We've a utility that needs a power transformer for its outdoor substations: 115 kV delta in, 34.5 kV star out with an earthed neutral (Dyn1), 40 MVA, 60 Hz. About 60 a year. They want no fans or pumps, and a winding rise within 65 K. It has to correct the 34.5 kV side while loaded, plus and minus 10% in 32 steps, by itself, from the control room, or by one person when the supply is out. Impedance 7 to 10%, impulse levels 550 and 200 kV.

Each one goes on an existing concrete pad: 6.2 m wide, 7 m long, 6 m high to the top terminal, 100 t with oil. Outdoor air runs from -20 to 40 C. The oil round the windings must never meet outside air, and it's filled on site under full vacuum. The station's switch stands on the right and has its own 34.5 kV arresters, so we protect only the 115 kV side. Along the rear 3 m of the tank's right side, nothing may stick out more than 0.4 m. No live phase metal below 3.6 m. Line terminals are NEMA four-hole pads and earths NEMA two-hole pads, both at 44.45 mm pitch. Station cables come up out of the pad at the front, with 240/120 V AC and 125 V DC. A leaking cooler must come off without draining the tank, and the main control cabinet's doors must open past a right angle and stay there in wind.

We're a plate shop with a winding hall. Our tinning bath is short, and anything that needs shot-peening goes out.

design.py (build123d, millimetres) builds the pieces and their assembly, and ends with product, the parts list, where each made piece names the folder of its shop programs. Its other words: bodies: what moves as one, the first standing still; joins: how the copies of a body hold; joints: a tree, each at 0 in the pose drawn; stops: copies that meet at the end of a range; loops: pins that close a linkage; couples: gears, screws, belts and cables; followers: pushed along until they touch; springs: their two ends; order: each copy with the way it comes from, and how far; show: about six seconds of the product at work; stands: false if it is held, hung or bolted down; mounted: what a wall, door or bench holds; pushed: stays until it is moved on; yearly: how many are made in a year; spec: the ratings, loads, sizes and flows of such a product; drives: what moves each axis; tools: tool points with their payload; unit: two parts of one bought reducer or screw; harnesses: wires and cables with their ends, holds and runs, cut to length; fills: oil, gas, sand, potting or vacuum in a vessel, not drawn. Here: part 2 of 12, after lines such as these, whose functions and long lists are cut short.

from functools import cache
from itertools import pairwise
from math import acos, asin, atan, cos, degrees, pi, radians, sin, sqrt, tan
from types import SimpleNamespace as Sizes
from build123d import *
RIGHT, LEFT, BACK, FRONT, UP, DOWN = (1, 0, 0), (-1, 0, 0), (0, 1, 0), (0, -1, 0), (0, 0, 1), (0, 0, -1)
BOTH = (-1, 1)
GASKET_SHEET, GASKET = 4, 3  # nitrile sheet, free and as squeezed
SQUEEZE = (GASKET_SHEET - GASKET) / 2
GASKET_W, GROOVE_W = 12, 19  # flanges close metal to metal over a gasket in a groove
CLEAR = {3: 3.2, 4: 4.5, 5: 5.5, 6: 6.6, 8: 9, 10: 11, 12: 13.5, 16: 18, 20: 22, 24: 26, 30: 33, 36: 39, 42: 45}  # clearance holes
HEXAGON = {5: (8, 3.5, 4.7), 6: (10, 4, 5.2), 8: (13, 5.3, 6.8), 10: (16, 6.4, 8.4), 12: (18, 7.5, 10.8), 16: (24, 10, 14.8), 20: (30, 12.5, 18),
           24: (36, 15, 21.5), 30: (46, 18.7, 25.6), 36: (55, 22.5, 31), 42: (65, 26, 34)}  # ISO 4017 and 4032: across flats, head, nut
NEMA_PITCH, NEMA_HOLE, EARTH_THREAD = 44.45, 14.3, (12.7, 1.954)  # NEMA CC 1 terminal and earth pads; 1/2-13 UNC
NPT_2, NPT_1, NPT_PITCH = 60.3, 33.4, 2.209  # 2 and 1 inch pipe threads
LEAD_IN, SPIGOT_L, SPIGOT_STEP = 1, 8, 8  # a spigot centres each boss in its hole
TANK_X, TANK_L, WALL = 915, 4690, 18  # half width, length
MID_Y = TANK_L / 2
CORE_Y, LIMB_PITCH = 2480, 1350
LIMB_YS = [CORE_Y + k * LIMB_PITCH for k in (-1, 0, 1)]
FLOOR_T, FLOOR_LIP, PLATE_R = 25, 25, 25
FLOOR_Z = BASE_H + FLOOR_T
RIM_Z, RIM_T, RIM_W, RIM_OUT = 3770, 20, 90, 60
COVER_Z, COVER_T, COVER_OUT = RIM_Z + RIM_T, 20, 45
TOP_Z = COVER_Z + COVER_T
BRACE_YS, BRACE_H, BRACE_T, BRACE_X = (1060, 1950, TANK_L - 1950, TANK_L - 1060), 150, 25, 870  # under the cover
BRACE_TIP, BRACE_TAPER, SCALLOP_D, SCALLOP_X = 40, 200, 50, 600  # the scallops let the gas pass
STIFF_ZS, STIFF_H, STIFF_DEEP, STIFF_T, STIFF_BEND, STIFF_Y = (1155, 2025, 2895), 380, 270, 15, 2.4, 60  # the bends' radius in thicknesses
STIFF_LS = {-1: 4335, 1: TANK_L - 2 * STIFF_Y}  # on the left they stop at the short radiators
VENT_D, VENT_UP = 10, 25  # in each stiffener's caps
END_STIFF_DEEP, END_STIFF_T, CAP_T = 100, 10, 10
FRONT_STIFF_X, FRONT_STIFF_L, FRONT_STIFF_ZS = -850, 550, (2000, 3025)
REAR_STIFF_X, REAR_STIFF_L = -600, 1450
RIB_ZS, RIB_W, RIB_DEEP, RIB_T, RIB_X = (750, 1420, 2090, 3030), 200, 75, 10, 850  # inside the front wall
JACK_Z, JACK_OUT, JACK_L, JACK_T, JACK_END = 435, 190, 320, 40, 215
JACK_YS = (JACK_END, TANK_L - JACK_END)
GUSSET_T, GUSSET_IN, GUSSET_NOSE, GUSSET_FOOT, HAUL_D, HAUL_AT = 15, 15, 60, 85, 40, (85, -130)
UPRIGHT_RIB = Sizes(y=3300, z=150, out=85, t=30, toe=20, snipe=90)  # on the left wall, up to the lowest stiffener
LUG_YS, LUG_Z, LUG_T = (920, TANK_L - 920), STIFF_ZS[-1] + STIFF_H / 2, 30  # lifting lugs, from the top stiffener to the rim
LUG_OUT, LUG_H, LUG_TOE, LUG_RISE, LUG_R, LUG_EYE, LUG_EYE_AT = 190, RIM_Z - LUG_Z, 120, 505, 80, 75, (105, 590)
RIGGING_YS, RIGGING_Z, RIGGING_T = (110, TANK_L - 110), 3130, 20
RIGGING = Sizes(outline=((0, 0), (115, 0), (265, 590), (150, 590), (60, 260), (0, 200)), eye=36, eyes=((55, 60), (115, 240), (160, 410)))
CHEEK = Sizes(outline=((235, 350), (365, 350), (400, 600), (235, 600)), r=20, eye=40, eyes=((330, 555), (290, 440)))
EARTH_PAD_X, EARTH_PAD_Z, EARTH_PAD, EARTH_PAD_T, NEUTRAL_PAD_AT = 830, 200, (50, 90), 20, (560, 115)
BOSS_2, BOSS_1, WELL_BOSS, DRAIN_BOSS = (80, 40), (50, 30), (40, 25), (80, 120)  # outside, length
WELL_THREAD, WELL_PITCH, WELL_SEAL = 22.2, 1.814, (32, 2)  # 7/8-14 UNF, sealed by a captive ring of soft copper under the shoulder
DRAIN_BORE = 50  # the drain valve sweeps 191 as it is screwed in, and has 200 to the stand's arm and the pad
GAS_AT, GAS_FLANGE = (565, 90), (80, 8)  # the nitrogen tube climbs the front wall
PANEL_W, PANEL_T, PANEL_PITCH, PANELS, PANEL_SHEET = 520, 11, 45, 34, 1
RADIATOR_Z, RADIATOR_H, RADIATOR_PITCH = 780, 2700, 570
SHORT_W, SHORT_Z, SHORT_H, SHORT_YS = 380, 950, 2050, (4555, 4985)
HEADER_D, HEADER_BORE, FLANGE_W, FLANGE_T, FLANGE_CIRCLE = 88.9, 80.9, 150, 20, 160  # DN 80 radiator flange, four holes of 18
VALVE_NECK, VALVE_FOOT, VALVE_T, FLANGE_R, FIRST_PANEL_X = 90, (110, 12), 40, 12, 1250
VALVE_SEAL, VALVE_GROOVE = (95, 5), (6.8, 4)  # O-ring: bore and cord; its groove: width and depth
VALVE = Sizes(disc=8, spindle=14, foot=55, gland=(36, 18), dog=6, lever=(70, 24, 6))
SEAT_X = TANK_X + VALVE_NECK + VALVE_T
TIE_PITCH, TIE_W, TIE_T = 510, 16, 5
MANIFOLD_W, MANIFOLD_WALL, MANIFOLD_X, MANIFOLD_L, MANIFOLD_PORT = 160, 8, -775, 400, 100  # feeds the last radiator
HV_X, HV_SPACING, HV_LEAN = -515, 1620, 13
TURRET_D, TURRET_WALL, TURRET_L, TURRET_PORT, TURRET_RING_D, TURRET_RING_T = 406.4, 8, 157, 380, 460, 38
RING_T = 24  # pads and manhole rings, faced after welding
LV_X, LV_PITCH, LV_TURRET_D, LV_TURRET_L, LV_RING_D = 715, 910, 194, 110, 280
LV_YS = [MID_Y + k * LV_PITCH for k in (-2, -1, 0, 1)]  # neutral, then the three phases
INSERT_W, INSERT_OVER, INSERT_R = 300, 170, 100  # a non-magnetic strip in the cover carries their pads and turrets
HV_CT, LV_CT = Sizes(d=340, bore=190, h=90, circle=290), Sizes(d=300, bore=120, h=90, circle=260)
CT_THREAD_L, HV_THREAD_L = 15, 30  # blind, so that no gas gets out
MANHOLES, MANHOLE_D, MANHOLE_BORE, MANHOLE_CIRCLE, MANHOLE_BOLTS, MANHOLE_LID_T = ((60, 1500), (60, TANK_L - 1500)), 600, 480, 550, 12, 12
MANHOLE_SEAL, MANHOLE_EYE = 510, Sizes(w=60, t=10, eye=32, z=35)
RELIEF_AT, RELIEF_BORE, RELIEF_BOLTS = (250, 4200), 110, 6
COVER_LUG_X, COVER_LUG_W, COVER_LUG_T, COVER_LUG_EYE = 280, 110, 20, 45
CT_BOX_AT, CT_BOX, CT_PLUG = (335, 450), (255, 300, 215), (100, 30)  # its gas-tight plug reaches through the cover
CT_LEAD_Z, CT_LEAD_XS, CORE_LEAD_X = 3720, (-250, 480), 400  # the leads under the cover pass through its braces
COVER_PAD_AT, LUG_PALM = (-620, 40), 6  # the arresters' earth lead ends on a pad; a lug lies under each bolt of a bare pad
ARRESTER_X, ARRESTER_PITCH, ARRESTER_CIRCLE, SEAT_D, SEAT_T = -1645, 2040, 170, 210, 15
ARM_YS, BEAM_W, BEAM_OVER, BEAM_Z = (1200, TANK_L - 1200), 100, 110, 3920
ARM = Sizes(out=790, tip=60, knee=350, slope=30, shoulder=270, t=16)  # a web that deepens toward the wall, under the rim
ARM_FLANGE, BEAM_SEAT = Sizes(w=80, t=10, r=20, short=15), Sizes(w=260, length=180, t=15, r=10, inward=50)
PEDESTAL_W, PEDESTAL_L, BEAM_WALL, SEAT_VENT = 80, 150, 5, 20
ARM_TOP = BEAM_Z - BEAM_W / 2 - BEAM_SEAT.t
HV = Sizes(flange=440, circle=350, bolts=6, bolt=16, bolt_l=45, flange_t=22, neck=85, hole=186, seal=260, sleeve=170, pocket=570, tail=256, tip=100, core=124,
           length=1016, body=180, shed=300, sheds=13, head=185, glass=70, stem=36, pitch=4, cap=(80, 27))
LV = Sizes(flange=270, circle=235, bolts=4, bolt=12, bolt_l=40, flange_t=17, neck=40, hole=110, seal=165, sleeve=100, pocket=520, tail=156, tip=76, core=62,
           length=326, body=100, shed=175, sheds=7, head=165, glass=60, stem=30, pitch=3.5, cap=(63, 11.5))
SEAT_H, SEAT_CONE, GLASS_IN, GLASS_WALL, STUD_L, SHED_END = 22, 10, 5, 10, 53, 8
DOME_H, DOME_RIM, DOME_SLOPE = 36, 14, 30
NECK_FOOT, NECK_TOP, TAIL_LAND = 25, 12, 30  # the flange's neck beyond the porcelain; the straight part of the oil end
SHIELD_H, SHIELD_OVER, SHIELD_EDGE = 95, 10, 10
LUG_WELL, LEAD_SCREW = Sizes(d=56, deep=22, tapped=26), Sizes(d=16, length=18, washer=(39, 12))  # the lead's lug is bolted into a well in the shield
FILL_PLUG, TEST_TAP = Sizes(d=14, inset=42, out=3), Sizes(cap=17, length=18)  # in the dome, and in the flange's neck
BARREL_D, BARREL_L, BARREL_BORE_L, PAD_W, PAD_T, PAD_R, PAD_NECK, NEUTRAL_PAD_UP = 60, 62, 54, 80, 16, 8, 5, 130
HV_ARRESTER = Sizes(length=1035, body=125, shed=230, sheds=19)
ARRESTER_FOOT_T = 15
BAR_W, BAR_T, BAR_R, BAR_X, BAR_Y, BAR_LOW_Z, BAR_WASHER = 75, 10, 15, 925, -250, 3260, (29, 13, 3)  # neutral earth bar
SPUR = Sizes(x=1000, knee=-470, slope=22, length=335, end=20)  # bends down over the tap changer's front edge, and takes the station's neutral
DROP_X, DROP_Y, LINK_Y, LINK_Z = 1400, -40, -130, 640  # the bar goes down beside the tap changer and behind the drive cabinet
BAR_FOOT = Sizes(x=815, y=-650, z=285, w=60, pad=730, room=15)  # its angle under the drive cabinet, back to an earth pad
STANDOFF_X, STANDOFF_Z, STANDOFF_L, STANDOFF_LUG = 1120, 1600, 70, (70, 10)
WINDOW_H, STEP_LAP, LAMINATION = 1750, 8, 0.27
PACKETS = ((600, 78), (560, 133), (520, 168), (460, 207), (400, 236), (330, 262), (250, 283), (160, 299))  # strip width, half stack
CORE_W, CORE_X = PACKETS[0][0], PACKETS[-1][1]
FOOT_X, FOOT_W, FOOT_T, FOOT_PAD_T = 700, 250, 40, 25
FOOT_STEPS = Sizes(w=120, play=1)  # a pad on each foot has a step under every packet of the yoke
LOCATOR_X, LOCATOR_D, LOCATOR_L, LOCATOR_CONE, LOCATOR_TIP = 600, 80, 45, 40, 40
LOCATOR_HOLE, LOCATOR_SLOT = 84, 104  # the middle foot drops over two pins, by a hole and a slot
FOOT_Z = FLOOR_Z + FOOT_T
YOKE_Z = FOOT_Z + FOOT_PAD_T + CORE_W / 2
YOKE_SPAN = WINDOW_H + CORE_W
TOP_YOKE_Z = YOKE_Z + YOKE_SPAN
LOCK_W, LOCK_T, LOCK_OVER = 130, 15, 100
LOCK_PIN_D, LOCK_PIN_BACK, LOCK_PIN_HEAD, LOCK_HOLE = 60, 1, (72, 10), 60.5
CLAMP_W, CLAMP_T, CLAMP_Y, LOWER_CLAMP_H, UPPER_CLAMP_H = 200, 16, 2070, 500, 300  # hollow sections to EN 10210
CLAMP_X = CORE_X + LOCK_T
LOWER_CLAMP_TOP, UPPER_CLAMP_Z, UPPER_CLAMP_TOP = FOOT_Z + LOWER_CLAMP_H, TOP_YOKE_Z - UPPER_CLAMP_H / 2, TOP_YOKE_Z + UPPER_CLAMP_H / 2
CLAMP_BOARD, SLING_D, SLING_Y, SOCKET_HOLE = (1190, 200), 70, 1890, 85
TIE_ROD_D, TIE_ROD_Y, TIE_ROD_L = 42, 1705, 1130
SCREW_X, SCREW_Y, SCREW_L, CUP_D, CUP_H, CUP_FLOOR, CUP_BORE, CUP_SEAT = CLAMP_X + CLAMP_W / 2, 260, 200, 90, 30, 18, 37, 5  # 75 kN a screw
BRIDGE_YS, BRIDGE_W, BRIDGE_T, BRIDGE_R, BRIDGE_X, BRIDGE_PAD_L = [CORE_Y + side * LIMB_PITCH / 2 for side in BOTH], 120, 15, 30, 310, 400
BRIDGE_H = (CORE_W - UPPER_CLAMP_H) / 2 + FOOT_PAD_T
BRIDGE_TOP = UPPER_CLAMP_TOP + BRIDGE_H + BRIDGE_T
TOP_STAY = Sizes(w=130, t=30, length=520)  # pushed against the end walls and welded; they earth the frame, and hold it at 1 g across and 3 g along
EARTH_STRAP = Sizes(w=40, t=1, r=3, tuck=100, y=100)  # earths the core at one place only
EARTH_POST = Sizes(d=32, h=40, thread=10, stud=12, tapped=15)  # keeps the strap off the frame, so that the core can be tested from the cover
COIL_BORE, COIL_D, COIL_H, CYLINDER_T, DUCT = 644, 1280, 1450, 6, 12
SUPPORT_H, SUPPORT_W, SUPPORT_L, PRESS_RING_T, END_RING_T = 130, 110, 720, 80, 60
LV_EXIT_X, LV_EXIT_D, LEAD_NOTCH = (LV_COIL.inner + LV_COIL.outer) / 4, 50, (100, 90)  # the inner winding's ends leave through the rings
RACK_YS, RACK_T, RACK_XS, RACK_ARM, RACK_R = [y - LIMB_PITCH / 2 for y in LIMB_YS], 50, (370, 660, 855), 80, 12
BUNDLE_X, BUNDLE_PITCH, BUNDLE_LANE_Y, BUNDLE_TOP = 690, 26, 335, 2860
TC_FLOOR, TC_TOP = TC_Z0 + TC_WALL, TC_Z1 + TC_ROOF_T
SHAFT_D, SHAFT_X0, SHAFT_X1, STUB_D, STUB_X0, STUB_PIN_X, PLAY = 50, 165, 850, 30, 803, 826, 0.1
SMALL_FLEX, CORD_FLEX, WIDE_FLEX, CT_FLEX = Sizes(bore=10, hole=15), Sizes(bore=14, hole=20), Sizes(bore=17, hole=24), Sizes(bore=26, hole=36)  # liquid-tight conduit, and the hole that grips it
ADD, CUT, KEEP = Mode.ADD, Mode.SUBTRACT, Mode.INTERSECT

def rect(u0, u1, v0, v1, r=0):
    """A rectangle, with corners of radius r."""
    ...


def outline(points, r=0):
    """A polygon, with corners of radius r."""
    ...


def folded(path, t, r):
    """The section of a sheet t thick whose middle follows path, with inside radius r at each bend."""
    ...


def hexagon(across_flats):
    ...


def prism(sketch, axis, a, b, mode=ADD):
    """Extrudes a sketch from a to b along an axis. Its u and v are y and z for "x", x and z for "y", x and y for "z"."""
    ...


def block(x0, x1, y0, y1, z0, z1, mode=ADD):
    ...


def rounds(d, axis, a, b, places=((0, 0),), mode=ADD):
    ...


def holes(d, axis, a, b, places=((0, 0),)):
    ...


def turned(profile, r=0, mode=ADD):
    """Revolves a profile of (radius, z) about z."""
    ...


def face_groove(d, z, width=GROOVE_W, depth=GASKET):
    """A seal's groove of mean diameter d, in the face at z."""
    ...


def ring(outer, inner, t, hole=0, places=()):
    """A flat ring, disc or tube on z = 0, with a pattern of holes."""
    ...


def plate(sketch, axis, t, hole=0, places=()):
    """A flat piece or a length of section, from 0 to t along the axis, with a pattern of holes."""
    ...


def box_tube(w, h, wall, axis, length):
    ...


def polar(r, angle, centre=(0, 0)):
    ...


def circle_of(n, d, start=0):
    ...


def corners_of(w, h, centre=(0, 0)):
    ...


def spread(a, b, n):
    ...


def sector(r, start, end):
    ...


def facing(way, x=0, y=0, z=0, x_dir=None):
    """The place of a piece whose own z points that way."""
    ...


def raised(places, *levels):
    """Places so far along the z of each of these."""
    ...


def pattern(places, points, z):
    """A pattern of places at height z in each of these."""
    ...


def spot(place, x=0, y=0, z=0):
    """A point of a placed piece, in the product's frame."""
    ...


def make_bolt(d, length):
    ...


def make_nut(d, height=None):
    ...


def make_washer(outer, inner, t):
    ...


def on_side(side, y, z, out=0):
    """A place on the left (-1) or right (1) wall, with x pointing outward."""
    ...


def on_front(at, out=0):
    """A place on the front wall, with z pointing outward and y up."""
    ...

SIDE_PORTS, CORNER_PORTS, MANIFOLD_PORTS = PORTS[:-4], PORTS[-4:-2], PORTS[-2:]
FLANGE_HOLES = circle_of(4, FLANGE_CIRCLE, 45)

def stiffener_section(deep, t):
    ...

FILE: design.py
def stiffener_cap(deep, t):
    with BuildPart() as p:
        block(0, deep, -CAP_T / 2, CAP_T / 2, -STIFF_H / 2, STIFF_H / 2)
        fillet(p.edges().filter_by(Axis.Y).group_by(Axis.X)[-1], (STIFF_BEND + 1) * t)
        holes(VENT_D, "y", -CAP_T, CAP_T, [(deep / 2, VENT_UP - STIFF_H / 2)])
    return p.part


def side_stiffener(side):
    with BuildPart() as p:
        prism(stiffener_section(STIFF_DEEP, STIFF_T), "y", -STIFF_LS[side] / 2, STIFF_LS[side] / 2)
    return p.part


@cache
def make_side_stiffener():
    return side_stiffener(-1)


@cache
def make_long_stiffener():
    return side_stiffener(1)


@cache
def make_front_stiffener():
    return plate(stiffener_section(END_STIFF_DEEP, END_STIFF_T), "y", FRONT_STIFF_L)


@cache
def make_rear_stiffener():
    return plate(stiffener_section(END_STIFF_DEEP, END_STIFF_T), "y", REAR_STIFF_L)


@cache
def make_side_stiffener_cap():
    return stiffener_cap(STIFF_DEEP, STIFF_T)


@cache
def make_end_stiffener_cap():
    return stiffener_cap(END_STIFF_DEEP, END_STIFF_T)


SIDE_STIFFENERS = {side: [on_side(side, STIFF_Y + STIFF_LS[side] / 2, z) for z in STIFF_ZS] for side in BOTH}
SIDE_CAPS = [place * Pos(0, end * (STIFF_LS[side] + CAP_T) / 2, 0) for side in BOTH for place in SIDE_STIFFENERS[side] for end in BOTH]
FRONT_STIFFENERS = [Pos(FRONT_STIFF_X, 0, z) * Rot(0, 0, -90) for z in FRONT_STIFF_ZS]
REAR_STIFFENERS = [Pos(REAR_STIFF_X + REAR_STIFF_L, TANK_L, z) * Rot(0, 0, 90) for z in STIFF_ZS]
END_CAPS = [place * Pos(0, y, 0) for places, length in ((FRONT_STIFFENERS, FRONT_STIFF_L), (REAR_STIFFENERS, REAR_STIFF_L))
            for place in places for y in (-CAP_T / 2, length + CAP_T / 2)]
JACKS = [on_side(side, y, JACK_Z) for side in BOTH for y in JACK_YS]


@cache
def make_jack_pad():
    with BuildPart() as p:
        block(0, JACK_OUT, -JACK_L / 2, JACK_L / 2, 0, JACK_T)
        fillet(p.edges().filter_by(Axis.Z).group_by(Axis.X)[-1], GUSSET_IN)
    return p.part


@cache
def make_jack_gusset():
    """With an eye for hauling."""
    low, out = FLOOR_Z + GUSSET_IN - JACK_Z, JACK_OUT - GUSSET_IN
    return plate(outline([(0, 0), (out, 0), (out, -GUSSET_NOSE), (GUSSET_FOOT, low), (0, low)]), "y", GUSSET_T, HAUL_D, [HAUL_AT])


def make_upright_rib():
    r, top = UPRIGHT_RIB, STIFF_ZS[0] - STIFF_H / 2 - UPRIGHT_RIB.z
    return plate(outline([(0, 0), (r.toe, 0), (r.out, r.snipe), (r.out, top), (0, top)]), "y", r.t)


@cache
def make_lifting_lug():
    with BuildPart() as p:
        prism(outline([(0, 0), (LUG_TOE, 0), (LUG_OUT, LUG_RISE), (LUG_OUT, LUG_H), (0, LUG_H)]), "y", -LUG_T / 2, LUG_T / 2)
        fillet(p.edges().filter_by(Axis.Y).group_by(Axis.X)[-1], LUG_R)
        holes(LUG_EYE, "y", -LUG_T, LUG_T, [LUG_EYE_AT])
    return p.part


@cache
def make_rigging_bracket():
    return plate(outline(RIGGING.outline), "y", RIGGING_T, RIGGING.eye, RIGGING.eyes)


@cache
def make_rigging_cheek():
    return plate(outline(CHEEK.outline, CHEEK.r), "y", RIGGING_T, CHEEK.eye, CHEEK.eyes)


@cache
def make_earth_pad():
    """NEMA two-hole pad, tapped 1/2-13 UNC."""
    w, h = EARTH_PAD
    return plate(rect(-w / 2, w / 2, -h / 2, h / 2), "z", EARTH_PAD_T, EARTH_THREAD[0], EARTH_HOLES)


EARTH_HOLES = [(0, side * NEMA_PITCH / 2) for side in BOTH]
EARTH_PADS = [on_front((-EARTH_PAD_X, EARTH_PAD_Z)), facing(BACK, EARTH_PAD_X, TANK_L, EARTH_PAD_Z),
              *[on_front(at) * Rot(0, 0, 90) for at in (NEUTRAL_PAD_AT, (BAR_FOOT.pad, BAR_FOOT.z))], Pos(*COVER_PAD_AT, TOP_Z)]
# Two bolts hold the neutral bar's foot; the others clamp lugs on the neutral's pad and the cover's
PAD_BOLTS = pattern(EARTH_PADS[3:4], EARTH_HOLES, EARTH_PAD_T + BAR_T) + pattern(EARTH_PADS[2::2], EARTH_HOLES, EARTH_PAD_T + LUG_PALM)[:3]


def spigot(size):
    return size[0] - SPIGOT_STEP


def boss(size, thread_d):
    """A weld-on half coupling."""
    with BuildPart() as p:
        rounds(size[0], "z", 0, size[1])
        rounds(spigot(size), "z", -SPIGOT_L, 0)
        holes(thread_d, "z", -SPIGOT_L, size[1])
        chamfer(p.faces().sort_by(Axis.Z)[-1].edges(), LEAD_IN)
    return p.part


def make_gas_boss():
    """A tank flange."""
    with BuildPart() as p:
        add(boss(BOSS_1, NPT_1))
        add(ring(GAS_FLANGE[0], NPT_1, GAS_FLANGE[1]))
    return p.part


def make_drain_boss():
    with BuildPart() as p:
        add(boss(DRAIN_BOSS, DRAIN_BORE))
        holes(NPT_2, "z", DRAIN_BOSS[1] - BOSS_2[1], DRAIN_BOSS[1])
        chamfer(p.faces().sort_by(Axis.Z)[-1].inner_wires().edges(), LEAD_IN)
    return p.part


@cache
def make_large_boss():
    return boss(BOSS_2, NPT_2)


@cache
def make_small_boss():
    return boss(BOSS_1, NPT_1)


@cache
def make_well_boss():
    return boss(WELL_BOSS, WELL_THREAD)


# ---------------------------------------------------------------- cooling
MANIFOLDS = [Pos(MANIFOLD_X, TANK_L, z) for _, _, z in MANIFOLD_PORTS]
MANIFOLD_STUB_L = TANK_X + MANIFOLD_X - MANIFOLD_W / 2


@cache
def make_manifold_stub():
    return ring(HEADER_D, HEADER_BORE, MANIFOLD_STUB_L)


@cache
def make_manifold():
    with BuildPart() as p:
        add(box_tube(MANIFOLD_W, MANIFOLD_W, MANIFOLD_WALL, "y", MANIFOLD_L))
        holes(HEADER_BORE, "x", -MANIFOLD_W, 0, [(SHORT_YS[1] - TANK_L, 0)])
    return p.part


@cache
def make_manifold_cap():
    half = MANIFOLD_W / 2
    return plate(rect(-half, half, -half, half, 2 * MANIFOLD_WALL), "y", MANIFOLD_WALL)


def square_flange(t, hole):
    with BuildPart() as p:
        prism(rect(-FLANGE_W / 2, FLANGE_W / 2, -FLANGE_W / 2, FLANGE_W / 2, FLANGE_R), "z", 0, t)
        holes(HEADER_BORE, "z", 0, t)
        holes(hole, "z", 0, t, FLANGE_HOLES)
    return p.part


@cache
def make_radiator_valve():
    """Its neck is welded onto the wall, so that it holds the oil when the radiator comes off. z = 0 is its sealing face."""
    (gland, length), axis = VALVE.gland, [(0, -VALVE_T / 2)]
    top = FLANGE_W / 2 + length
    with BuildPart() as p:
        with Locations((0, 0, -VALVE_T)):
            add(square_flange(VALVE_T, 16))
        rounds(HEADER_D, "z", -VALVE_T - VALVE_NECK, -VALVE_T)
        rounds(VALVE_FOOT[0], "z", -VALVE_T - VALVE_NECK, VALVE_FOOT[1] - VALVE_T - VALVE_NECK)
        holes(HEADER_BORE, "z", -VALVE_T - VALVE_NECK, 0)
        face_groove(VALVE_SEAL[0] + 2 * VALVE_SEAL[1] - VALVE_GROOVE[0], 0, *VALVE_GROOVE)
        rounds(gland, "x", FLANGE_W / 2, top, axis)
        holes(VALVE.spindle + PLAY, "x", -VALVE.foot - PLAY, top, axis)
        prism(Pos(*axis[0]) * sector(gland, 240, 390), "x", top - VALVE.dog, top, CUT)  # the quarter turn
    return p.part


@cache
def make_valve_disc():
    """Disc, spindle and lever, open."""
    (reach, width, t), top = VALVE.lever, FLANGE_W / 2 + VALVE.gland[1] + PLAY
    with BuildPart() as p:
        rounds(VALVE.gland[0], "z", top - VALVE.dog, top + t)
        prism(sector(VALVE.gland[0], -30, 30), "z", 0, top + t, KEEP)
        prism(rect(-width / 2, reach, -width / 2, width / 2, t), "z", top, top + t)
        rounds(VALVE.spindle, "z", -VALVE.foot, top)
        rounds(HEADER_BORE - 5 * PLAY, "y", -VALVE.disc / 2, VALVE.disc / 2)
    return p.part


def radiator(width, height, ties):
    """Fluted two-sheet panels on two headers. x runs outward from the flanges, z = 0 is the lower header."""
    first = FIRST_PANEL_X - SEAT_X
    last = first + (PANELS - 1) * PANEL_PITCH
    headers, half, thick = [(0, 0), (0, height)], width / 2, PANEL_T / 2
    flutes = spread(-half, half, round(width / 75) + 1)[1:-1]
    stack = [(first + k * PANEL_PITCH, 0) for k in range(PANELS)]
    levels = [height / 2 + (k - (ties - 1) / 2) * TIE_PITCH for k in range(ties)]

    def envelope(inset, end, fluted):
        t, edge = thick - inset, half - 6 * inset
        with BuildPart(mode=Mode.PRIVATE) as body:
            prism(outline([(a * x, a * y) for a in BOTH for x, y in ((1, -edge), (t, 12 - half), (t, half - 12), (1, edge))]), "z", end, height - end)
            if fluted:
                with BuildSketch(mode=Mode.PRIVATE) as grooves:
                    with Locations(*[(side * t, y) for side in BOTH for y in flutes]):
                        Polygon((-4.2, 0), (0, -8), (4.2, 0), (0, 8), align=None)
                prism(grooves.sketch, "z", 90 - inset, height - 90 + inset, CUT)
        return body.solid()

    def panels(inset, end):
        plain, fluted = envelope(inset, end, False), envelope(inset, end, True)
        return [Pos(*at) * (plain if 0 < k < PANELS - 1 else fluted) for k, at in enumerate(stack)]

    with BuildPart() as frame:
        rounds(HEADER_D, "x", FLANGE_T, last + 25, headers)
        with Locations(*[facing(RIGHT, z=z) for _, z in headers]):
            add(square_flange(FLANGE_T, CLEAR[16]))
        for z in (-HEADER_D / 2 - 22, height + HEADER_D / 2 - 8):  # drain and vent plugs
            prism(Pos(last - 22.5, 0) * hexagon(27), "z", z, z + 30)
        middle = (first + last) / 2
        prism(rect(middle - 45, middle + 45, height + 30, height + 115, 14), "y", -6, 6)  # lifting eye
        holes(35, "y", -6, 6, [(middle, height + 80)])
        with BuildSketch(mode=Mode.PRIVATE) as bracing:
            for z in levels:
                add(rect(first - 4, last + 4, z - TIE_W / 2, z + TIE_W / 2))
            for z in (levels[0], levels[-1]):
                Polygon((first - 4, z - 10), (last + 4, height / 2 - 10), (last + 4, height / 2 + 10), (first - 4, z + 10), align=None)
        for y in (0.5 - half - TIE_T, half - 0.5):
            prism(bracing.sketch, "y", y, y + TIE_T)
    with BuildPart() as p:
        add([*frame.solids(), *panels(0, 0)])
        holes(HEADER_BORE, "x", 0, last + 20, headers)
        with BuildSketch(mode=Mode.PRIVATE) as slots:
            with Locations(*stack):
                Rectangle(PANEL_T - 3, 50)
        prism(slots.sketch, "z", 0, height, CUT)
        add(panels(PANEL_SHEET, HEADER_D / 2 + PANEL_SHEET), mode=CUT)
    return p.part


@cache
def make_radiator():
    return radiator(PANEL_W, RADIATOR_H, 5)


@cache
def make_short_radiator():
    return radiator(SHORT_W, SHORT_H, 3)


# ---------------------------------------------------------------- cover
HV_AXES = [Pos(HV_X, MID_Y + k * HV_SPACING, TOP_Z) * Rot(0, 0, 180 * (k > 0)) * Rot(HV_LEAN * abs(k), 0, 0) for k in (-1, 0, 1)]
HV_RINGS = [place * Pos(0, 0, TURRET_L) for place in HV_AXES]
LV_RINGS = [Pos(LV_X, y, TOP_Z + LV_TURRET_L * (k > 0)) for k, y in enumerate(LV_YS)]
MANHOLE_LIDS = [Pos(*at, TOP_Z + RING_T) for at in MANHOLES]
MANHOLE_HOLES = circle_of(MANHOLE_BOLTS, MANHOLE_CIRCLE)
ARRESTER_HOLES = circle_of(3, ARRESTER_CIRCLE)
ARMS = [on_side(-1, y, ARM_TOP) for y in ARM_YS]
PEDESTALS = [Pos(ARRESTER_X, MID_Y + k * ARRESTER_PITCH, BEAM_Z + BEAM_W / 2) for k in (-1, 0, 1)]
RELIEF_HOLES = circle_of(RELIEF_BOLTS, LV.circle, 180 / RELIEF_BOLTS)


def insert_outline():
    return rect(LV_X - INSERT_W / 2, LV_X + INSERT_W / 2, LV_YS[0] - INSERT_OVER, LV_YS[-1] + INSERT_OVER, INSERT_R)


def make_tank_cover():
    with BuildPart() as p:
        prism(rect(-TANK_X - COVER_OUT, TANK_X + COVER_OUT, -COVER_OUT, TANK_L + COVER_OUT, PLATE_R), "z", 0, COVER_T)
        prism(insert_outline(), "z", 0, COVER_T, CUT)
        holes(TURRET_PORT, "z", 0, COVER_T, [spot(place)[:2] for place in HV_AXES])
        holes(MANHOLE_BORE, "z", 0, COVER_T, MANHOLES)
        holes(RELIEF_BORE, "z", 0, COVER_T, [RELIEF_AT, CT_BOX_AT])
        holes(spigot(BOSS_1), "z", 0, COVER_T, [GAS_AT])
    return p.part


def make_cover_insert():
    with BuildPart() as p:
        add(plate(insert_outline(), "z", COVER_T, LV.hole, [(LV_X, y) for y in LV_YS]))
        holes(10, "z", 0, CT_THREAD_L, [(LV_X + u, y + v) for y in LV_YS for u, v in circle_of(2, LV_CT.circle, 90)])
    return p.part


@cache
def make_cover_brace():
    half = [(BRACE_X - BRACE_TAPER, -BRACE_H), (BRACE_X, -BRACE_TIP), (BRACE_X, 0)]
    with BuildPart() as p:
        add(plate(outline(half + [(-u, v) for u, v in half[::-1]]), "y", BRACE_T, SCALLOP_D, [(side * SCALLOP_X, 0) for side in BOTH]))
        holes(CORD_FLEX.hole, "y", 0, BRACE_T, [(x, CT_LEAD_Z - COVER_Z) for x in (*CT_LEAD_XS, CORE_LEAD_X)])
    return p.part


def eye_plate(w, t, eye, eye_z):
    with BuildPart() as p:
        block(-w / 2, w / 2, 0, t, 0, eye_z)
        rounds(w, "y", 0, t, [(0, eye_z)])
        holes(eye, "y", 0, t, [(0, eye_z)])
    return p.part


@cache
def make_cover_lug():
    return eye_plate(COVER_LUG_W, COVER_LUG_T, COVER_LUG_EYE, COVER_LUG_EYE + COVER_LUG_T)


@cache
def make_upright_turret():
    return ring(TURRET_D, TURRET_D - 2 * TURRET_WALL, TURRET_L)


@cache
def make_leaning_turret():
    with BuildPart() as p:
        rounds(TURRET_D, "z", -100, TURRET_L)
        holes(TURRET_D - 2 * TURRET_WALL, "z", -100, TURRET_L)
        split(bisect_by=Plane.XY.rotated((-HV_LEAN, 0, 0)))
    return p.part


@cache
def make_turret_ring():
    with BuildPart() as p:
        add(ring(TURRET_RING_D, HV.hole, TURRET_RING_T))
        holes(HV.bolt, "z", TURRET_RING_T - HV_THREAD_L, TURRET_RING_T, flange_holes(HV))
        holes(10, "z", 0, CT_THREAD_L, circle_of(2, HV_CT.circle))
        face_groove(HV.seal, TURRET_RING_T)
    return p.part


@cache
def make_lv_turret():
    return ring(LV_TURRET_D, LV_TURRET_D - 2 * TURRET_WALL, LV_TURRET_L)


def sealing_pad(outer, bore, seal, bolts):
    with BuildPart() as p:
        add(ring(outer, bore, RING_T, 12, bolts))
        face_groove(seal, RING_T)
    return p.part


def ring_gasket(d):
    return ring(d + GASKET_W, d - GASKET_W, GASKET_SHEET)


@cache
def make_cover_pad():
    """Takes a relief device."""
    return sealing_pad(LV_RING_D, LV.hole, LV.seal, RELIEF_HOLES)


@cache
def make_lv_pad():
    return sealing_pad(LV_RING_D, LV.hole, LV.seal, flange_holes(LV))


@cache
def make_manhole_ring():
    return sealing_pad(MANHOLE_D, MANHOLE_BORE, MANHOLE_SEAL, MANHOLE_HOLES)


@cache
def make_manhole_gasket():
    return ring_gasket(MANHOLE_SEAL)


@cache
def make_manhole_eye():
    return eye_plate(MANHOLE_EYE.w, MANHOLE_EYE.t, MANHOLE_EYE.eye, MANHOLE_EYE.z)


@cache
def make_manhole_lid():
    return ring(MANHOLE_D, 0, MANHOLE_LID_T, CLEAR[12], MANHOLE_HOLES)


@cache
def make_arrester_arm():
    """x runs outward from the wall, z = 0 is its top. It is notched round the rim."""
    a, rim = ARM, RIM_Z - ARM_TOP
    root = -a.tip - a.knee * tan(radians(a.slope))
    with BuildPart() as p:
        prism(outline([(0, root), (a.knee, -a.tip), (a.out, -a.tip), (a.out, 0), (a.shoulder, 0), (RIM_OUT, rim + RIM_T), (RIM_OUT, rim), (0, rim)]), "y", -a.t / 2, a.t / 2)
    return p.part


@cache
def make_arm_flange():
    """Follows the arm's lower edge."""
    a, f = ARM, ARM_FLANGE
    knee = (a.knee + f.t / 2 * tan(radians(a.slope / 2)), -a.tip - f.t / 2)
    with BuildPart() as p:
        prism(folded([polar(a.knee / cos(radians(a.slope)) - f.short, 180 + a.slope, knee), knee, (a.out, knee[1])], f.t, f.r), "y", -f.w / 2, f.w / 2)
    return p.part


@cache
def make_beam_seat():
    s = BEAM_SEAT
    return plate(rect(-s.w / 2, s.w / 2, -s.length / 2, s.length / 2, s.r), "z", s.t)


def make_arrester_beam():
    return box_tube(BEAM_W, BEAM_W, BEAM_WALL, "y", 2 * (ARRESTER_PITCH + BEAM_OVER))


@cache
def make_arrester_pedestal():
    return box_tube(PEDESTAL_W, PEDESTAL_W, BEAM_WALL, "z", PEDESTAL_L)


@cache
def make_arrester_seat():
    return ring(SEAT_D, SEAT_VENT, SEAT_T, 12, ARRESTER_HOLES)


# ---------------------------------------------------------------- bushings and arresters
for b in (HV, LV):
    b.seat_z = b.neck + b.length
    b.glass_z = b.seat_z + SEAT_H
    b.dome_z = b.glass_z + b.glass
    b.top_z = b.dome_z + DOME_H
    b.nut_z = b.top_z + b.cap[1]
    b.terminal_z = b.nut_z + b.stem / 2
    b.pad_z = b.terminal_z + BARREL_L + PAD_NECK + PAD_W / 2
    b.shield_z = -b.pocket - b.tail
    b.lug_z = b.shield_z - SHIELD_H + LUG_WELL.deep
HV.places = [place * Pos(0, 0, TURRET_RING_T) for place in HV_RINGS]
LV.places = [place * Pos(0, 0, RING_T) for place in LV_RINGS]
NEMA_HOLES = corners_of(NEMA_PITCH, NEMA_PITCH)


def flange_holes(b):
    return circle_of(b.bolts, b.circle, 180 / b.bolts)


def shed_profile(body, shed, n, z0, z1, levels=(0.3, 0.15, 0.35, 0.75)):
    """The outline of n drooping sheds between z0 and z1. levels: a shed's four corners, in pitches."""
    pitch = (z1 - z0) / n
    return [(d / 2, z + level * pitch) for z in spread(z0, z1 - pitch, n) for d, level in zip((body, shed, shed, body), levels)]


def bushing_flange(b):
    """Mounting flange and earth sleeve, with the cap of the test tap."""
    foot = b.body / 2 + NECK_FOOT
    with BuildPart() as p:
        turned([(0, -b.pocket), (b.sleeve / 2, -b.pocket), (b.sleeve / 2, 0), (b.flange / 2, 0), (b.flange / 2, b.flange_t), (foot, b.flange_t), (b.body / 2 + NECK_TOP, b.neck), (0, b.neck)])
        prism(Pos(0, (b.flange_t + b.neck) / 2) * hexagon(TEST_TAP.cap), "x", 0, foot + TEST_TAP.length)
        holes(b.core + 2, "z", -b.pocket, b.neck)
        holes(CLEAR[b.bolt], "z", 0, b.flange_t, flange_holes(b))
    return p.part

def bushing_porcelain(b):
    """Its sheds are undercut, for 20 mm of creepage a kV of the highest system voltage."""
    sheds, bore = shed_profile(b.body, b.shed, b.sheds, b.neck + SHED_END, b.seat_z - SHED_END, (0.45, 0.1, 0.27, 0.8)), b.stem / 2 + 1
    with BuildPart() as p:
        turned([(bore, b.shield_z), (b.tip / 2, b.shield_z), (b.sleeve / 2, -b.pocket - TAIL_LAND), (b.sleeve / 2, -b.pocket), (b.core / 2, -b.pocket), (b.core / 2, b.neck),
                (b.body / 2, b.neck), *sheds, (b.body / 2, b.seat_z), (bore, b.seat_z)])
    return p.part


@cache
def make_lead_screw():
    d, t = LEAD_SCREW.washer
    with BuildPart() as p:
        rounds(d, "z", 0, t)
        with Locations((0, 0, t)):
            add(make_bolt(LEAD_SCREW.d, LEAD_SCREW.length + t))
    return p.part


def bushing_stem(b):
    """The live metal: the shield that screens the lead's lug, the conductor, the head round the glass, and the stud."""
    stem, shield, head, cap, low, edge = b.stem / 2, b.tip / 2 + SHIELD_OVER, b.head / 2, b.cap[0] / 2, b.shield_z - SHIELD_H, SHIELD_EDGE
    with BuildPart() as p:
        turned([(0, low), (shield - edge, low), (shield, low + edge), (shield, b.shield_z - edge), (shield - edge, b.shield_z), (stem, b.shield_z),
                (stem, b.seat_z), (b.body / 2, b.seat_z), (head, b.seat_z + SEAT_CONE), (head, b.glass_z), (stem, b.glass_z),
                (stem, b.dome_z), (head, b.dome_z), (head, b.dome_z + DOME_RIM), (head - DOME_SLOPE, b.top_z), (cap, b.top_z), (cap, b.nut_z),
                (stem, b.nut_z), (stem, b.nut_z + STUD_L), (0, b.nut_z + STUD_L)])
        prism(hexagon(HEXAGON[b.stem][0]), "z", b.nut_z, b.terminal_z)
        rounds(FILL_PLUG.d, "z", b.top_z, b.top_z + FILL_PLUG.out, [(head - FILL_PLUG.inset, 0)])
        holes(LUG_WELL.d, "z", low, b.lug_z)
        holes(LEAD_SCREW.d, "z", b.lug_z, b.lug_z + LUG_WELL.tapped)
    return p.part


def sight_glass(b):
    return ring(b.head - GLASS_IN, b.head - GLASS_IN - 2 * GLASS_WALL, b.glass)


def bushing_terminal(b, more=0):
    """Stud connector with a NEMA four-hole pad, locked against the stem's nut."""
    middle = BARREL_L + PAD_NECK + PAD_W / 2
    with BuildPart() as p:
        block(-PAD_T / 2, PAD_T / 2, -PAD_W / 2, PAD_W / 2, BARREL_L, middle + PAD_W / 2 + more)
        fillet(p.edges().filter_by(Axis.X).group_by(Axis.Z)[-1], PAD_R)
        rounds(BARREL_D, "z", 0, BARREL_L)
        holes(b.stem, "z", 0, BARREL_BORE_L)
        holes(NEMA_HOLE, "x", -PAD_T, PAD_T, [(u, middle + v + up) for u, v in NEMA_HOLES for up in {0, more}])
    return p.part


@cache
def make_hv_flange():
    return bushing_flange(HV)


@cache
def make_lv_flange():
    return bushing_flange(LV)


@cache
def make_hv_porcelain():
    return bushing_porcelain(HV)


@cache
def make_lv_porcelain():
    return bushing_porcelain(LV)


@cache
def make_hv_stem():
    return bushing_stem(HV)


@cache
def make_lv_stem():
    return bushing_stem(LV)


@cache
def make_hv_sight_glass():
    return sight_glass(HV)


@cache
def make_lv_sight_glass():
    return sight_glass(LV)


@cache
def make_hv_terminal():
    return bushing_terminal(HV)


@cache
def make_lv_terminal():
    return bushing_terminal(LV)


def make_neutral_terminal():
    return bushing_terminal(LV, NEUTRAL_PAD_UP)


@cache
def make_hv_flange_gasket():
    return ring_gasket(HV.seal)


@cache
def make_pad_gasket():
    return ring_gasket(LV.seal)


def squeezed(places, *levels):
    """The places of gaskets that are squeezed into the gap above each level."""
    return raised(places, *[z - SQUEEZE for z in levels])


@cache
def make_hv_arrester():
    a = HV_ARRESTER
    with BuildPart() as p:
        cap = a.body / 2 + 6
        turned([(0, 0), (SEAT_D / 2, 0), (SEAT_D / 2, ARRESTER_FOOT_T), (a.body / 2, ARRESTER_FOOT_T),
                *shed_profile(a.body, a.shed, a.sheds, 55, a.length - 20), (a.body / 2, a.length - 20), (cap, a.length - 20), (cap, a.length),
                (10, a.length + 12), (10, a.length + 60), (0, a.length + 60)])
        holes(CLEAR[12], "z", 0, ARRESTER_FOOT_T, ARRESTER_HOLES)
    return p.part


HV_ARRESTER.places = [place * Pos(0, 0, PEDESTAL_L + SEAT_T) for place in PEDESTALS]
HV_CT.places = [place * Rot(180, 0, 0) for place in HV_RINGS]
LV_CT.places = [facing(DOWN, LV_X, y, COVER_Z, BACK) for y in LV_YS]


@cache
def make_hv_current_transformer():
    return ring(HV_CT.d, HV_CT.bore, HV_CT.h, CLEAR[10], circle_of(2, HV_CT.circle))


@cache
def make_lv_current_transformer():
    return ring(LV_CT.d, LV_CT.bore, LV_CT.h, CLEAR[10], circle_of(2, LV_CT.circle))


BAR_Z = spot(LV.places[0], z=LV.pad_z)[2]
STANDOFFS = [facing(BACK, STANDOFF_X, BAR_Y + BAR_T, BAR_LOW_Z), facing(LEFT, DROP_X, DROP_Y, STANDOFF_Z, DOWN)]
BAR_LAP = [(0, side * NEMA_PITCH / 2) for side in BOTH]
BAR_BOLTS = [facing(RIGHT, LV_X + PAD_T / 2 + BAR_T, LV_YS[0] + u, BAR_Z + v) for u, v in NEMA_HOLES]
BAR_BOLTS += pattern([facing(RIGHT, DROP_X + BAR_T, DROP_Y, BAR_LOW_Z), facing(RIGHT, DROP_X + BAR_T, DROP_Y, LINK_Z), facing(RIGHT, BAR_FOOT.x + BAR_T, BAR_FOOT.y, LINK_Z),
                      facing(FRONT, BAR_X, BAR_Y - BAR_T, BAR_Z)], BAR_LAP, 0)
SPUR_BOLTS = pattern([facing(FRONT, BAR_X, BAR_Y, BAR_LOW_Z)], BAR_LAP, 2 * BAR_T)
BAR_NUTS = [bolt * facing(DOWN, z=-BAR_T - (PAD_T if k < 4 else BAR_T)) for k, bolt in enumerate(BAR_BOLTS)] + [bolt * facing(DOWN, z=-3 * BAR_T) for bolt in SPUR_BOLTS]
# The middle lines of the bent bars that stand on edge, in plan
CROSS_BAR = [(BAR_X - BAR_W / 2, BAR_Y + BAR_T / 2), (DROP_X - BAR_T / 2, BAR_Y + BAR_T / 2), (DROP_X - BAR_T / 2, DROP_Y + BAR_W / 2)]
LINK_BAR = [(DROP_X - BAR_T / 2, DROP_Y + BAR_W / 2), (DROP_X - BAR_T / 2, LINK_Y), (BAR_FOOT.x - BAR_T / 2, LINK_Y), (BAR_FOOT.x - BAR_T / 2, BAR_FOOT.y - BAR_FOOT.w / 2)]
FOOT_BAR = [LINK_BAR[-1], (BAR_FOOT.x - BAR_T / 2, -EARTH_PAD_T - BAR_T / 2), (BAR_FOOT.pad - EARTH_PAD[1] / 2, -EARTH_PAD_T - BAR_T / 2)]


@cache
def make_bar_nut():
    with BuildPart() as p:
        add(make_washer(*BAR_WASHER))
        with Locations((0, 0, BAR_WASHER[2])):
            add(make_nut(12))
    return p.part


def make_neutral_top_bar():
    """From the back edge of the neutral pad forward, then across."""
    x, y, end = (PAD_T + BAR_T) / 2, BAR_Y + BAR_T / 2 - LV_YS[0], BAR_X - LV_X
    with BuildPart() as p:
        prism(folded([(x, PAD_W / 2), (x, y), (end + BAR_W / 2, y)], BAR_T, BAR_R), "z", -BAR_W / 2, BAR_W / 2)
        holes(NEMA_HOLE, "x", 0, 2 * x, NEMA_HOLES)
        holes(NEMA_HOLE, "y", y - BAR_T, y + BAR_T, [(end, v) for _, v in BAR_LAP])
    return p.part


def make_neutral_down_bar():
    drop = BAR_Z - BAR_LOW_Z
    return plate(rect(-BAR_W / 2, BAR_W / 2, -BAR_W / 2, drop + BAR_W / 2), "y", BAR_T, NEMA_HOLE, [(0, z + v) for z in (0, drop) for _, v in BAR_LAP])


def make_neutral_cross_bar():
    with BuildPart() as p:
        prism(folded(CROSS_BAR, BAR_T, BAR_R), "z", -BAR_W / 2, BAR_W / 2)
        holes(NEMA_HOLE, "y", BAR_Y, BAR_Y + BAR_T, [*[(BAR_X, v) for _, v in BAR_LAP], (STANDOFF_X, 0)])
        holes(NEMA_HOLE, "x", DROP_X - BAR_T, DROP_X, [(DROP_Y, v) for _, v in BAR_LAP])
    return p.part


def make_neutral_spur_bar():
    """Its end is a NEMA two-hole pad."""
    s, half, y = SPUR, BAR_W / 2, BAR_Y - 1.5 * BAR_T
    along = lambda length: polar(length, 180 + s.slope, (s.knee, 0))
    mitre, tip = half * tan(radians(s.slope / 2)), along(s.length)
    with BuildPart() as p:
        prism(folded([(BAR_X - half, y), (s.x, y), (s.x, s.knee - s.length)], BAR_T, BAR_R), "z", -s.length, half)
        prism(outline([(BAR_Y, half), (s.knee - mitre, half), polar(half, 90 + s.slope, tip), polar(half, 270 + s.slope, tip), (s.knee + mitre, -half), (BAR_Y, -half)]),
              "x", 0, 2 * s.x, KEEP)
        holes(NEMA_HOLE, "y", y - BAR_T, BAR_Y, [(BAR_X, v) for _, v in BAR_LAP])
        holes(NEMA_HOLE, "x", 0, 2 * s.x, [along(s.length - s.end - k * NEMA_PITCH) for k in (0, 1)])
    return p.part


def make_neutral_drop_bar():
    return plate(rect(-BAR_W / 2, BAR_W / 2, LINK_Z - BAR_W / 2, BAR_LOW_Z + BAR_W / 2), "x", BAR_T, NEMA_HOLE,
                 [(0, STANDOFF_Z), *[(0, z + v) for z in (LINK_Z, BAR_LOW_Z) for _, v in BAR_LAP]])


def make_neutral_link_bar():
    with BuildPart() as p:
        prism(folded(LINK_BAR, BAR_T, BAR_R), "z", -BAR_W / 2, BAR_W / 2)
        holes(NEMA_HOLE, "x", 0, DROP_X, [(y, v) for y in (DROP_Y, BAR_FOOT.y) for _, v in BAR_LAP])
    return p.part


def make_neutral_leg_bar():
    half = BAR_FOOT.w / 2
    return plate(rect(-half, half, BAR_FOOT.z - half, LINK_Z + BAR_W / 2), "x", BAR_T, NEMA_HOLE, [(0, LINK_Z + v) for _, v in BAR_LAP])


def make_neutral_foot_bar():
    with BuildPart() as p:
        prism(folded(FOOT_BAR, BAR_T, BAR_R), "z", -BAR_FOOT.w / 2, BAR_FOOT.w / 2)
        holes(NEMA_HOLE, "y", -EARTH_PAD_T - BAR_T, 0, [(BAR_FOOT.pad + v, 0) for _, v in EARTH_HOLES])
    return p.part


@cache
def make_pad_bolt():
    """1/2-13 UNC x 1 inch."""
    with BuildPart() as p:
        prism(hexagon(19), "z", 0, 8)
        rounds(EARTH_THREAD[0], "z", -2 * EARTH_THREAD[0], 0)
    return p.part


@cache
def make_standoff_insulator():
    with BuildPart() as p:
        turned([(0, 0), (22, 0), *shed_profile(44, 64, 3, 5, STANDOFF_L - 5), (22, STANDOFF_L), (0, STANDOFF_L)])
        holes(12, "z", 0, 20)
        holes(12, "z", STANDOFF_L - 20, STANDOFF_L)
    return p.part


@cache
def make_standoff_lug():
    w, t = STANDOFF_LUG
    return plate(rect(-w / 2, w / 2, -w / 2, BAR_LOW_Z - TC_TOP), "z", t, CLEAR[12], [(0, 0)])


# ---------------------------------------------------------------- core and coils
def stacked(strip):
    """Fifteen packets inside a 620 circle. strip(m, lap) is the outline of a sheet 2 m wide whose mitres are set off by lap."""
    inner = 0
    with BuildPart() as p:
        for k, (width, outer) in enumerate(PACKETS):
            sheet = outline(strip(width / 2, STEP_LAP * (k % 2)))  # the laps step by packets, not by sheets
            for side in BOTH:
                prism(sheet, "x", *sorted((side * inner, side * outer)))
            inner = outer
    return p.part


@cache
def make_outer_limb():
    return stacked(lambda m, lap: [(-m, lap - m), (m, lap + m), (m, YOKE_SPAN - lap - m), (-m, YOKE_SPAN - lap + m)])


def make_centre_limb():
    return stacked(lambda m, lap: [(0, lap), (m, lap + m), (m, YOKE_SPAN - lap - m), (0, YOKE_SPAN - lap), (-m, YOKE_SPAN - lap - m), (-m, lap + m)])


@cache
def make_yoke():
    y, s = LIMB_PITCH, EARTH_STRAP
    with BuildPart() as p:
        add(stacked(lambda m, lap: [(-y - lap - m, -m), (y + lap + m, -m), (y + lap - m, m), (m - lap, m), (0, lap), (lap - m, m), (m - lap - y, m)]))
        block(-s.t / 2, s.t / 2, -y - CORE_W, y + CORE_W, -CORE_W / 2, s.tuck - CORE_W / 2, CUT)  # the middle sheets are narrower, to take the earth strap
    return p.part


def make_core_earth_strap():
    """Rises from between the top yoke's sheets, and is folded over onto its post. z = 0 is the top of the post."""
    s, foot = EARTH_STRAP, -EARTH_POST.h - BRIDGE_T - FOOT_PAD_T - EARTH_STRAP.tuck
    with BuildPart() as p:
        prism(folded([(0, foot), (0, s.t / 2), (s.w, s.t / 2)], s.t, s.r), "y", s.y - s.w / 2, s.y + s.w / 2)
        block(s.w / 2, 1.5 * s.w, -s.w / 2, s.y + s.w / 2, 0, s.t)
        holes(CLEAR[10], "z", 0, s.t, [(s.w, 0)])
    return p.part


def make_core_earth_post():
    post = EARTH_POST
    with BuildPart() as p:
        prism(hexagon(post.d), "z", -post.h, 0)
        rounds(post.thread, "z", -post.h - post.stud, -post.h)
        holes(post.thread, "z", -post.tapped, 0)
    return p.part


def on_core(side, out, y, z):
    """A place beside the core, with x pointing outward."""
    return Pos(side * out, y, z) * Rot(0, 0, 90 - 90 * side)


SCREWS = [(side * SCREW_X, y + end * SCREW_Y) for side in BOTH for y in LIMB_YS for end in BOTH]
SUPPORTS = [(side * SCREW_X, y) for side in BOTH for y in LIMB_YS]
TIE_RODS = [(CORE_Y + end * TIE_ROD_Y, z) for z in (YOKE_Z, TOP_YOKE_Z) for end in BOTH]
LOCATORS = [(side * LOCATOR_X, CORE_Y, FLOOR_Z) for side in BOTH]
TOP_STAYS = [Pos(side * SCREW_X, y, UPPER_CLAMP_TOP) for y in (WALL + RIB_DEEP, TANK_L - WALL - TOP_STAY.length) for side in BOTH]
CORE_EARTH = Pos(EARTH_STRAP.w, BRIDGE_YS[1], BRIDGE_TOP + EARTH_POST.h)
RACK_BOLTS = [facing(way, side * SCREW_X, y, z) for way, z in ((UP, LOWER_CLAMP_TOP + RACK_ARM), (DOWN, UPPER_CLAMP_Z - RACK_ARM)) for side in BOTH for y in RACK_YS]
BUNDLE_XS = [BUNDLE_X + k * BUNDLE_PITCH for k in range(6)]


def along_clamp(ys):
    return [(0, y - CORE_Y) for y in ys]


def yoke_clamp(height, yoke):
    """A hollow beam beside the yoke, whose middle lies so far above the beam's. The core is on its -x side."""
    half = CLAMP_W / 2
    with BuildPart() as p:
        with Locations((0, -CLAMP_Y, 0)):
            add(box_tube(CLAMP_W, height, CLAMP_T, "y", 2 * CLAMP_Y))
        holes(CLEAR[TIE_ROD_D], "x", -half, half, [(end * TIE_ROD_Y, yoke) for end in BOTH])
    return p.part


@cache
def make_lower_clamp():
    half = LOWER_CLAMP_H / 2
    with BuildPart() as p:
        add(yoke_clamp(LOWER_CLAMP_H, YOKE_Z - FOOT_Z - half))
        holes(16, "z", 0, half, along_clamp([*RACK_YS, RACK_YS[-1] + LIMB_PITCH]))
    return p.part


@cache
def make_upper_clamp():
    half, screws = UPPER_CLAMP_H / 2, along_clamp(y for x, y in SCREWS if x > 0)
    with BuildPart() as p:
        add(yoke_clamp(UPPER_CLAMP_H, 0))
        holes(LOCK_PIN_D, "x", -CLAMP_W, CLAMP_W, [(y - CORE_Y, 0) for y in LIMB_YS])
        holes(SLING_D, "x", -CLAMP_W, CLAMP_W, [(end * SLING_Y, 0) for end in BOTH])
        holes(SOCKET_HOLE, "z", 0, half, screws)  # for the socket spanner
        holes(36, "z", -half, 0, screws)
        holes(16, "z", 0, half, along_clamp(BRIDGE_YS))
        holes(16, "z", -half, 0, along_clamp([*RACK_YS, RACK_YS[-1] + LIMB_PITCH]))
    return p.part


@cache
def make_clamp_bridge():
    low, high, x, end = BRIDGE_T / 2, BRIDGE_H + BRIDGE_T / 2, BRIDGE_X, CLAMP_X + CLAMP_W - 2 * CLAMP_T
    with BuildPart() as p:
        prism(folded([(-end, low), (-x, low), (-x, high), (x, high), (x, low), (end, low)], BRIDGE_T, BRIDGE_R), "y", -BRIDGE_W / 2, BRIDGE_W / 2)
        holes(CLEAR[16], "z", 0, BRIDGE_T, [(side * SCREW_X, 0) for side in BOTH])
        holes(10, "z", BRIDGE_H, BRIDGE_H + BRIDGE_T, [(EARTH_STRAP.w, 0)])
    return p.part


@cache
def make_core_foot():
    with BuildPart() as p:
        with BuildSketch():
            add(rect(-FOOT_X, FOOT_X, -FOOT_W / 2, FOOT_W / 2, PLATE_R))
            with Locations((LOCATOR_X, 0)):
                SlotOverall(LOCATOR_SLOT, LOCATOR_HOLE, mode=CUT)
        extrude(amount=FOOT_T)
        holes(LOCATOR_HOLE, "z", 0, FOOT_T, [(-LOCATOR_X, 0)])
    return p.part


@cache
def make_top_stay():
    return plate(rect(-TOP_STAY.w / 2, TOP_STAY.w / 2, 0, TOP_STAY.length), "z", TOP_STAY.t)


@cache
def make_locator_pin():
    top = LOCATOR_L + LOCATOR_CONE
    with BuildPart() as p:
        turned([(0, 0), (LOCATOR_D / 2, 0), (LOCATOR_D / 2, LOCATOR_L), (LOCATOR_TIP / 2, top), (0, top)])
    return p.part


@cache
def make_foot_pad():
    s, inner, steps = FOOT_STEPS, 0, []
    for width, outer in PACKETS:
        level = FOOT_PAD_T + (CORE_W - width) / 2
        steps += [(inner + s.play, level), (min(outer + s.play, CORE_X - s.play), level)]
        inner = outer
    half = [*steps[1:], (CORE_X - s.play, 0)]
    with BuildPart() as p:
        prism(outline(half[::-1] + [(-u, v) for u, v in half]), "y", -s.w / 2, s.w / 2)
    return p.part


@cache
def make_bridge_pad():
    return plate(rect(-BRIDGE_PAD_L / 2, BRIDGE_PAD_L / 2, -BRIDGE_W / 2, BRIDGE_W / 2), "z", FOOT_PAD_T)


@cache
def make_lock_plate():
    """Welded to a lower clamp, it ties an upper one down; its epoxy coat insulates it from the limb."""
    return plate(rect(-LOCK_W / 2, LOCK_W / 2, -LOCK_OVER, YOKE_SPAN + LOCK_OVER), "x", LOCK_T, LOCK_HOLE, [(0, YOKE_SPAN)])


@cache
def make_lock_pin():
    """Its head is welded to the outside of the clamp."""
    with BuildPart() as p:
        rounds(LOCK_PIN_D - PLAY, "z", 0, CLAMP_W + LOCK_T - LOCK_PIN_BACK)
        chamfer(p.edges().sort_by(Axis.Z)[-1], LEAD_IN)
        rounds(LOCK_PIN_HEAD[0], "z", -LOCK_PIN_HEAD[1], 0)
    return p.part


@cache
def make_clamp_board():
    w, h = CLAMP_BOARD
    return plate(rect(-w / 2, w / 2, -h / 2, h / 2), "x", LOCK_T)


@cache
def make_support_block():
    """Carries a coil on the lower clamp; the notch passes oil and the inner winding's lead."""
    end, (w, deep) = SUPPORT_L / 2, LEAD_NOTCH
    with BuildPart() as p:
        block(-SUPPORT_W / 2, SUPPORT_W / 2, -end, end, 0, SUPPORT_H)
        block(-SUPPORT_W, SUPPORT_W, -w / 2, w / 2, SUPPORT_H - deep, SUPPORT_H, CUT)
    return p.part


@cache
def make_press_cup():
    with BuildPart() as p:
        rounds(CUP_D, "z", 0, CUP_H)
        chamfer(p.edges().sort_by(Axis.Z)[-1], 4 * LEAD_IN)
        chamfer(p.edges().sort_by(Axis.Z)[0], LEAD_IN)
        holes(CUP_BORE, "z", CUP_FLOOR, CUP_H)
    return p.part


@cache
def make_bottom_ring():
    return ring(COIL_D, COIL_BORE, PRESS_RING_T, LV_EXIT_D, [(LV_EXIT_X, 0)])


@cache
def make_pressure_ring():
    """The cups of the press screws stand in its seats."""
    with BuildPart() as p:
        add(make_bottom_ring())
        holes(CUP_D + 1, "z", PRESS_RING_T - CUP_SEAT, PRESS_RING_T, corners_of(2 * SCREW_X, 2 * SCREW_Y))
    return p.part
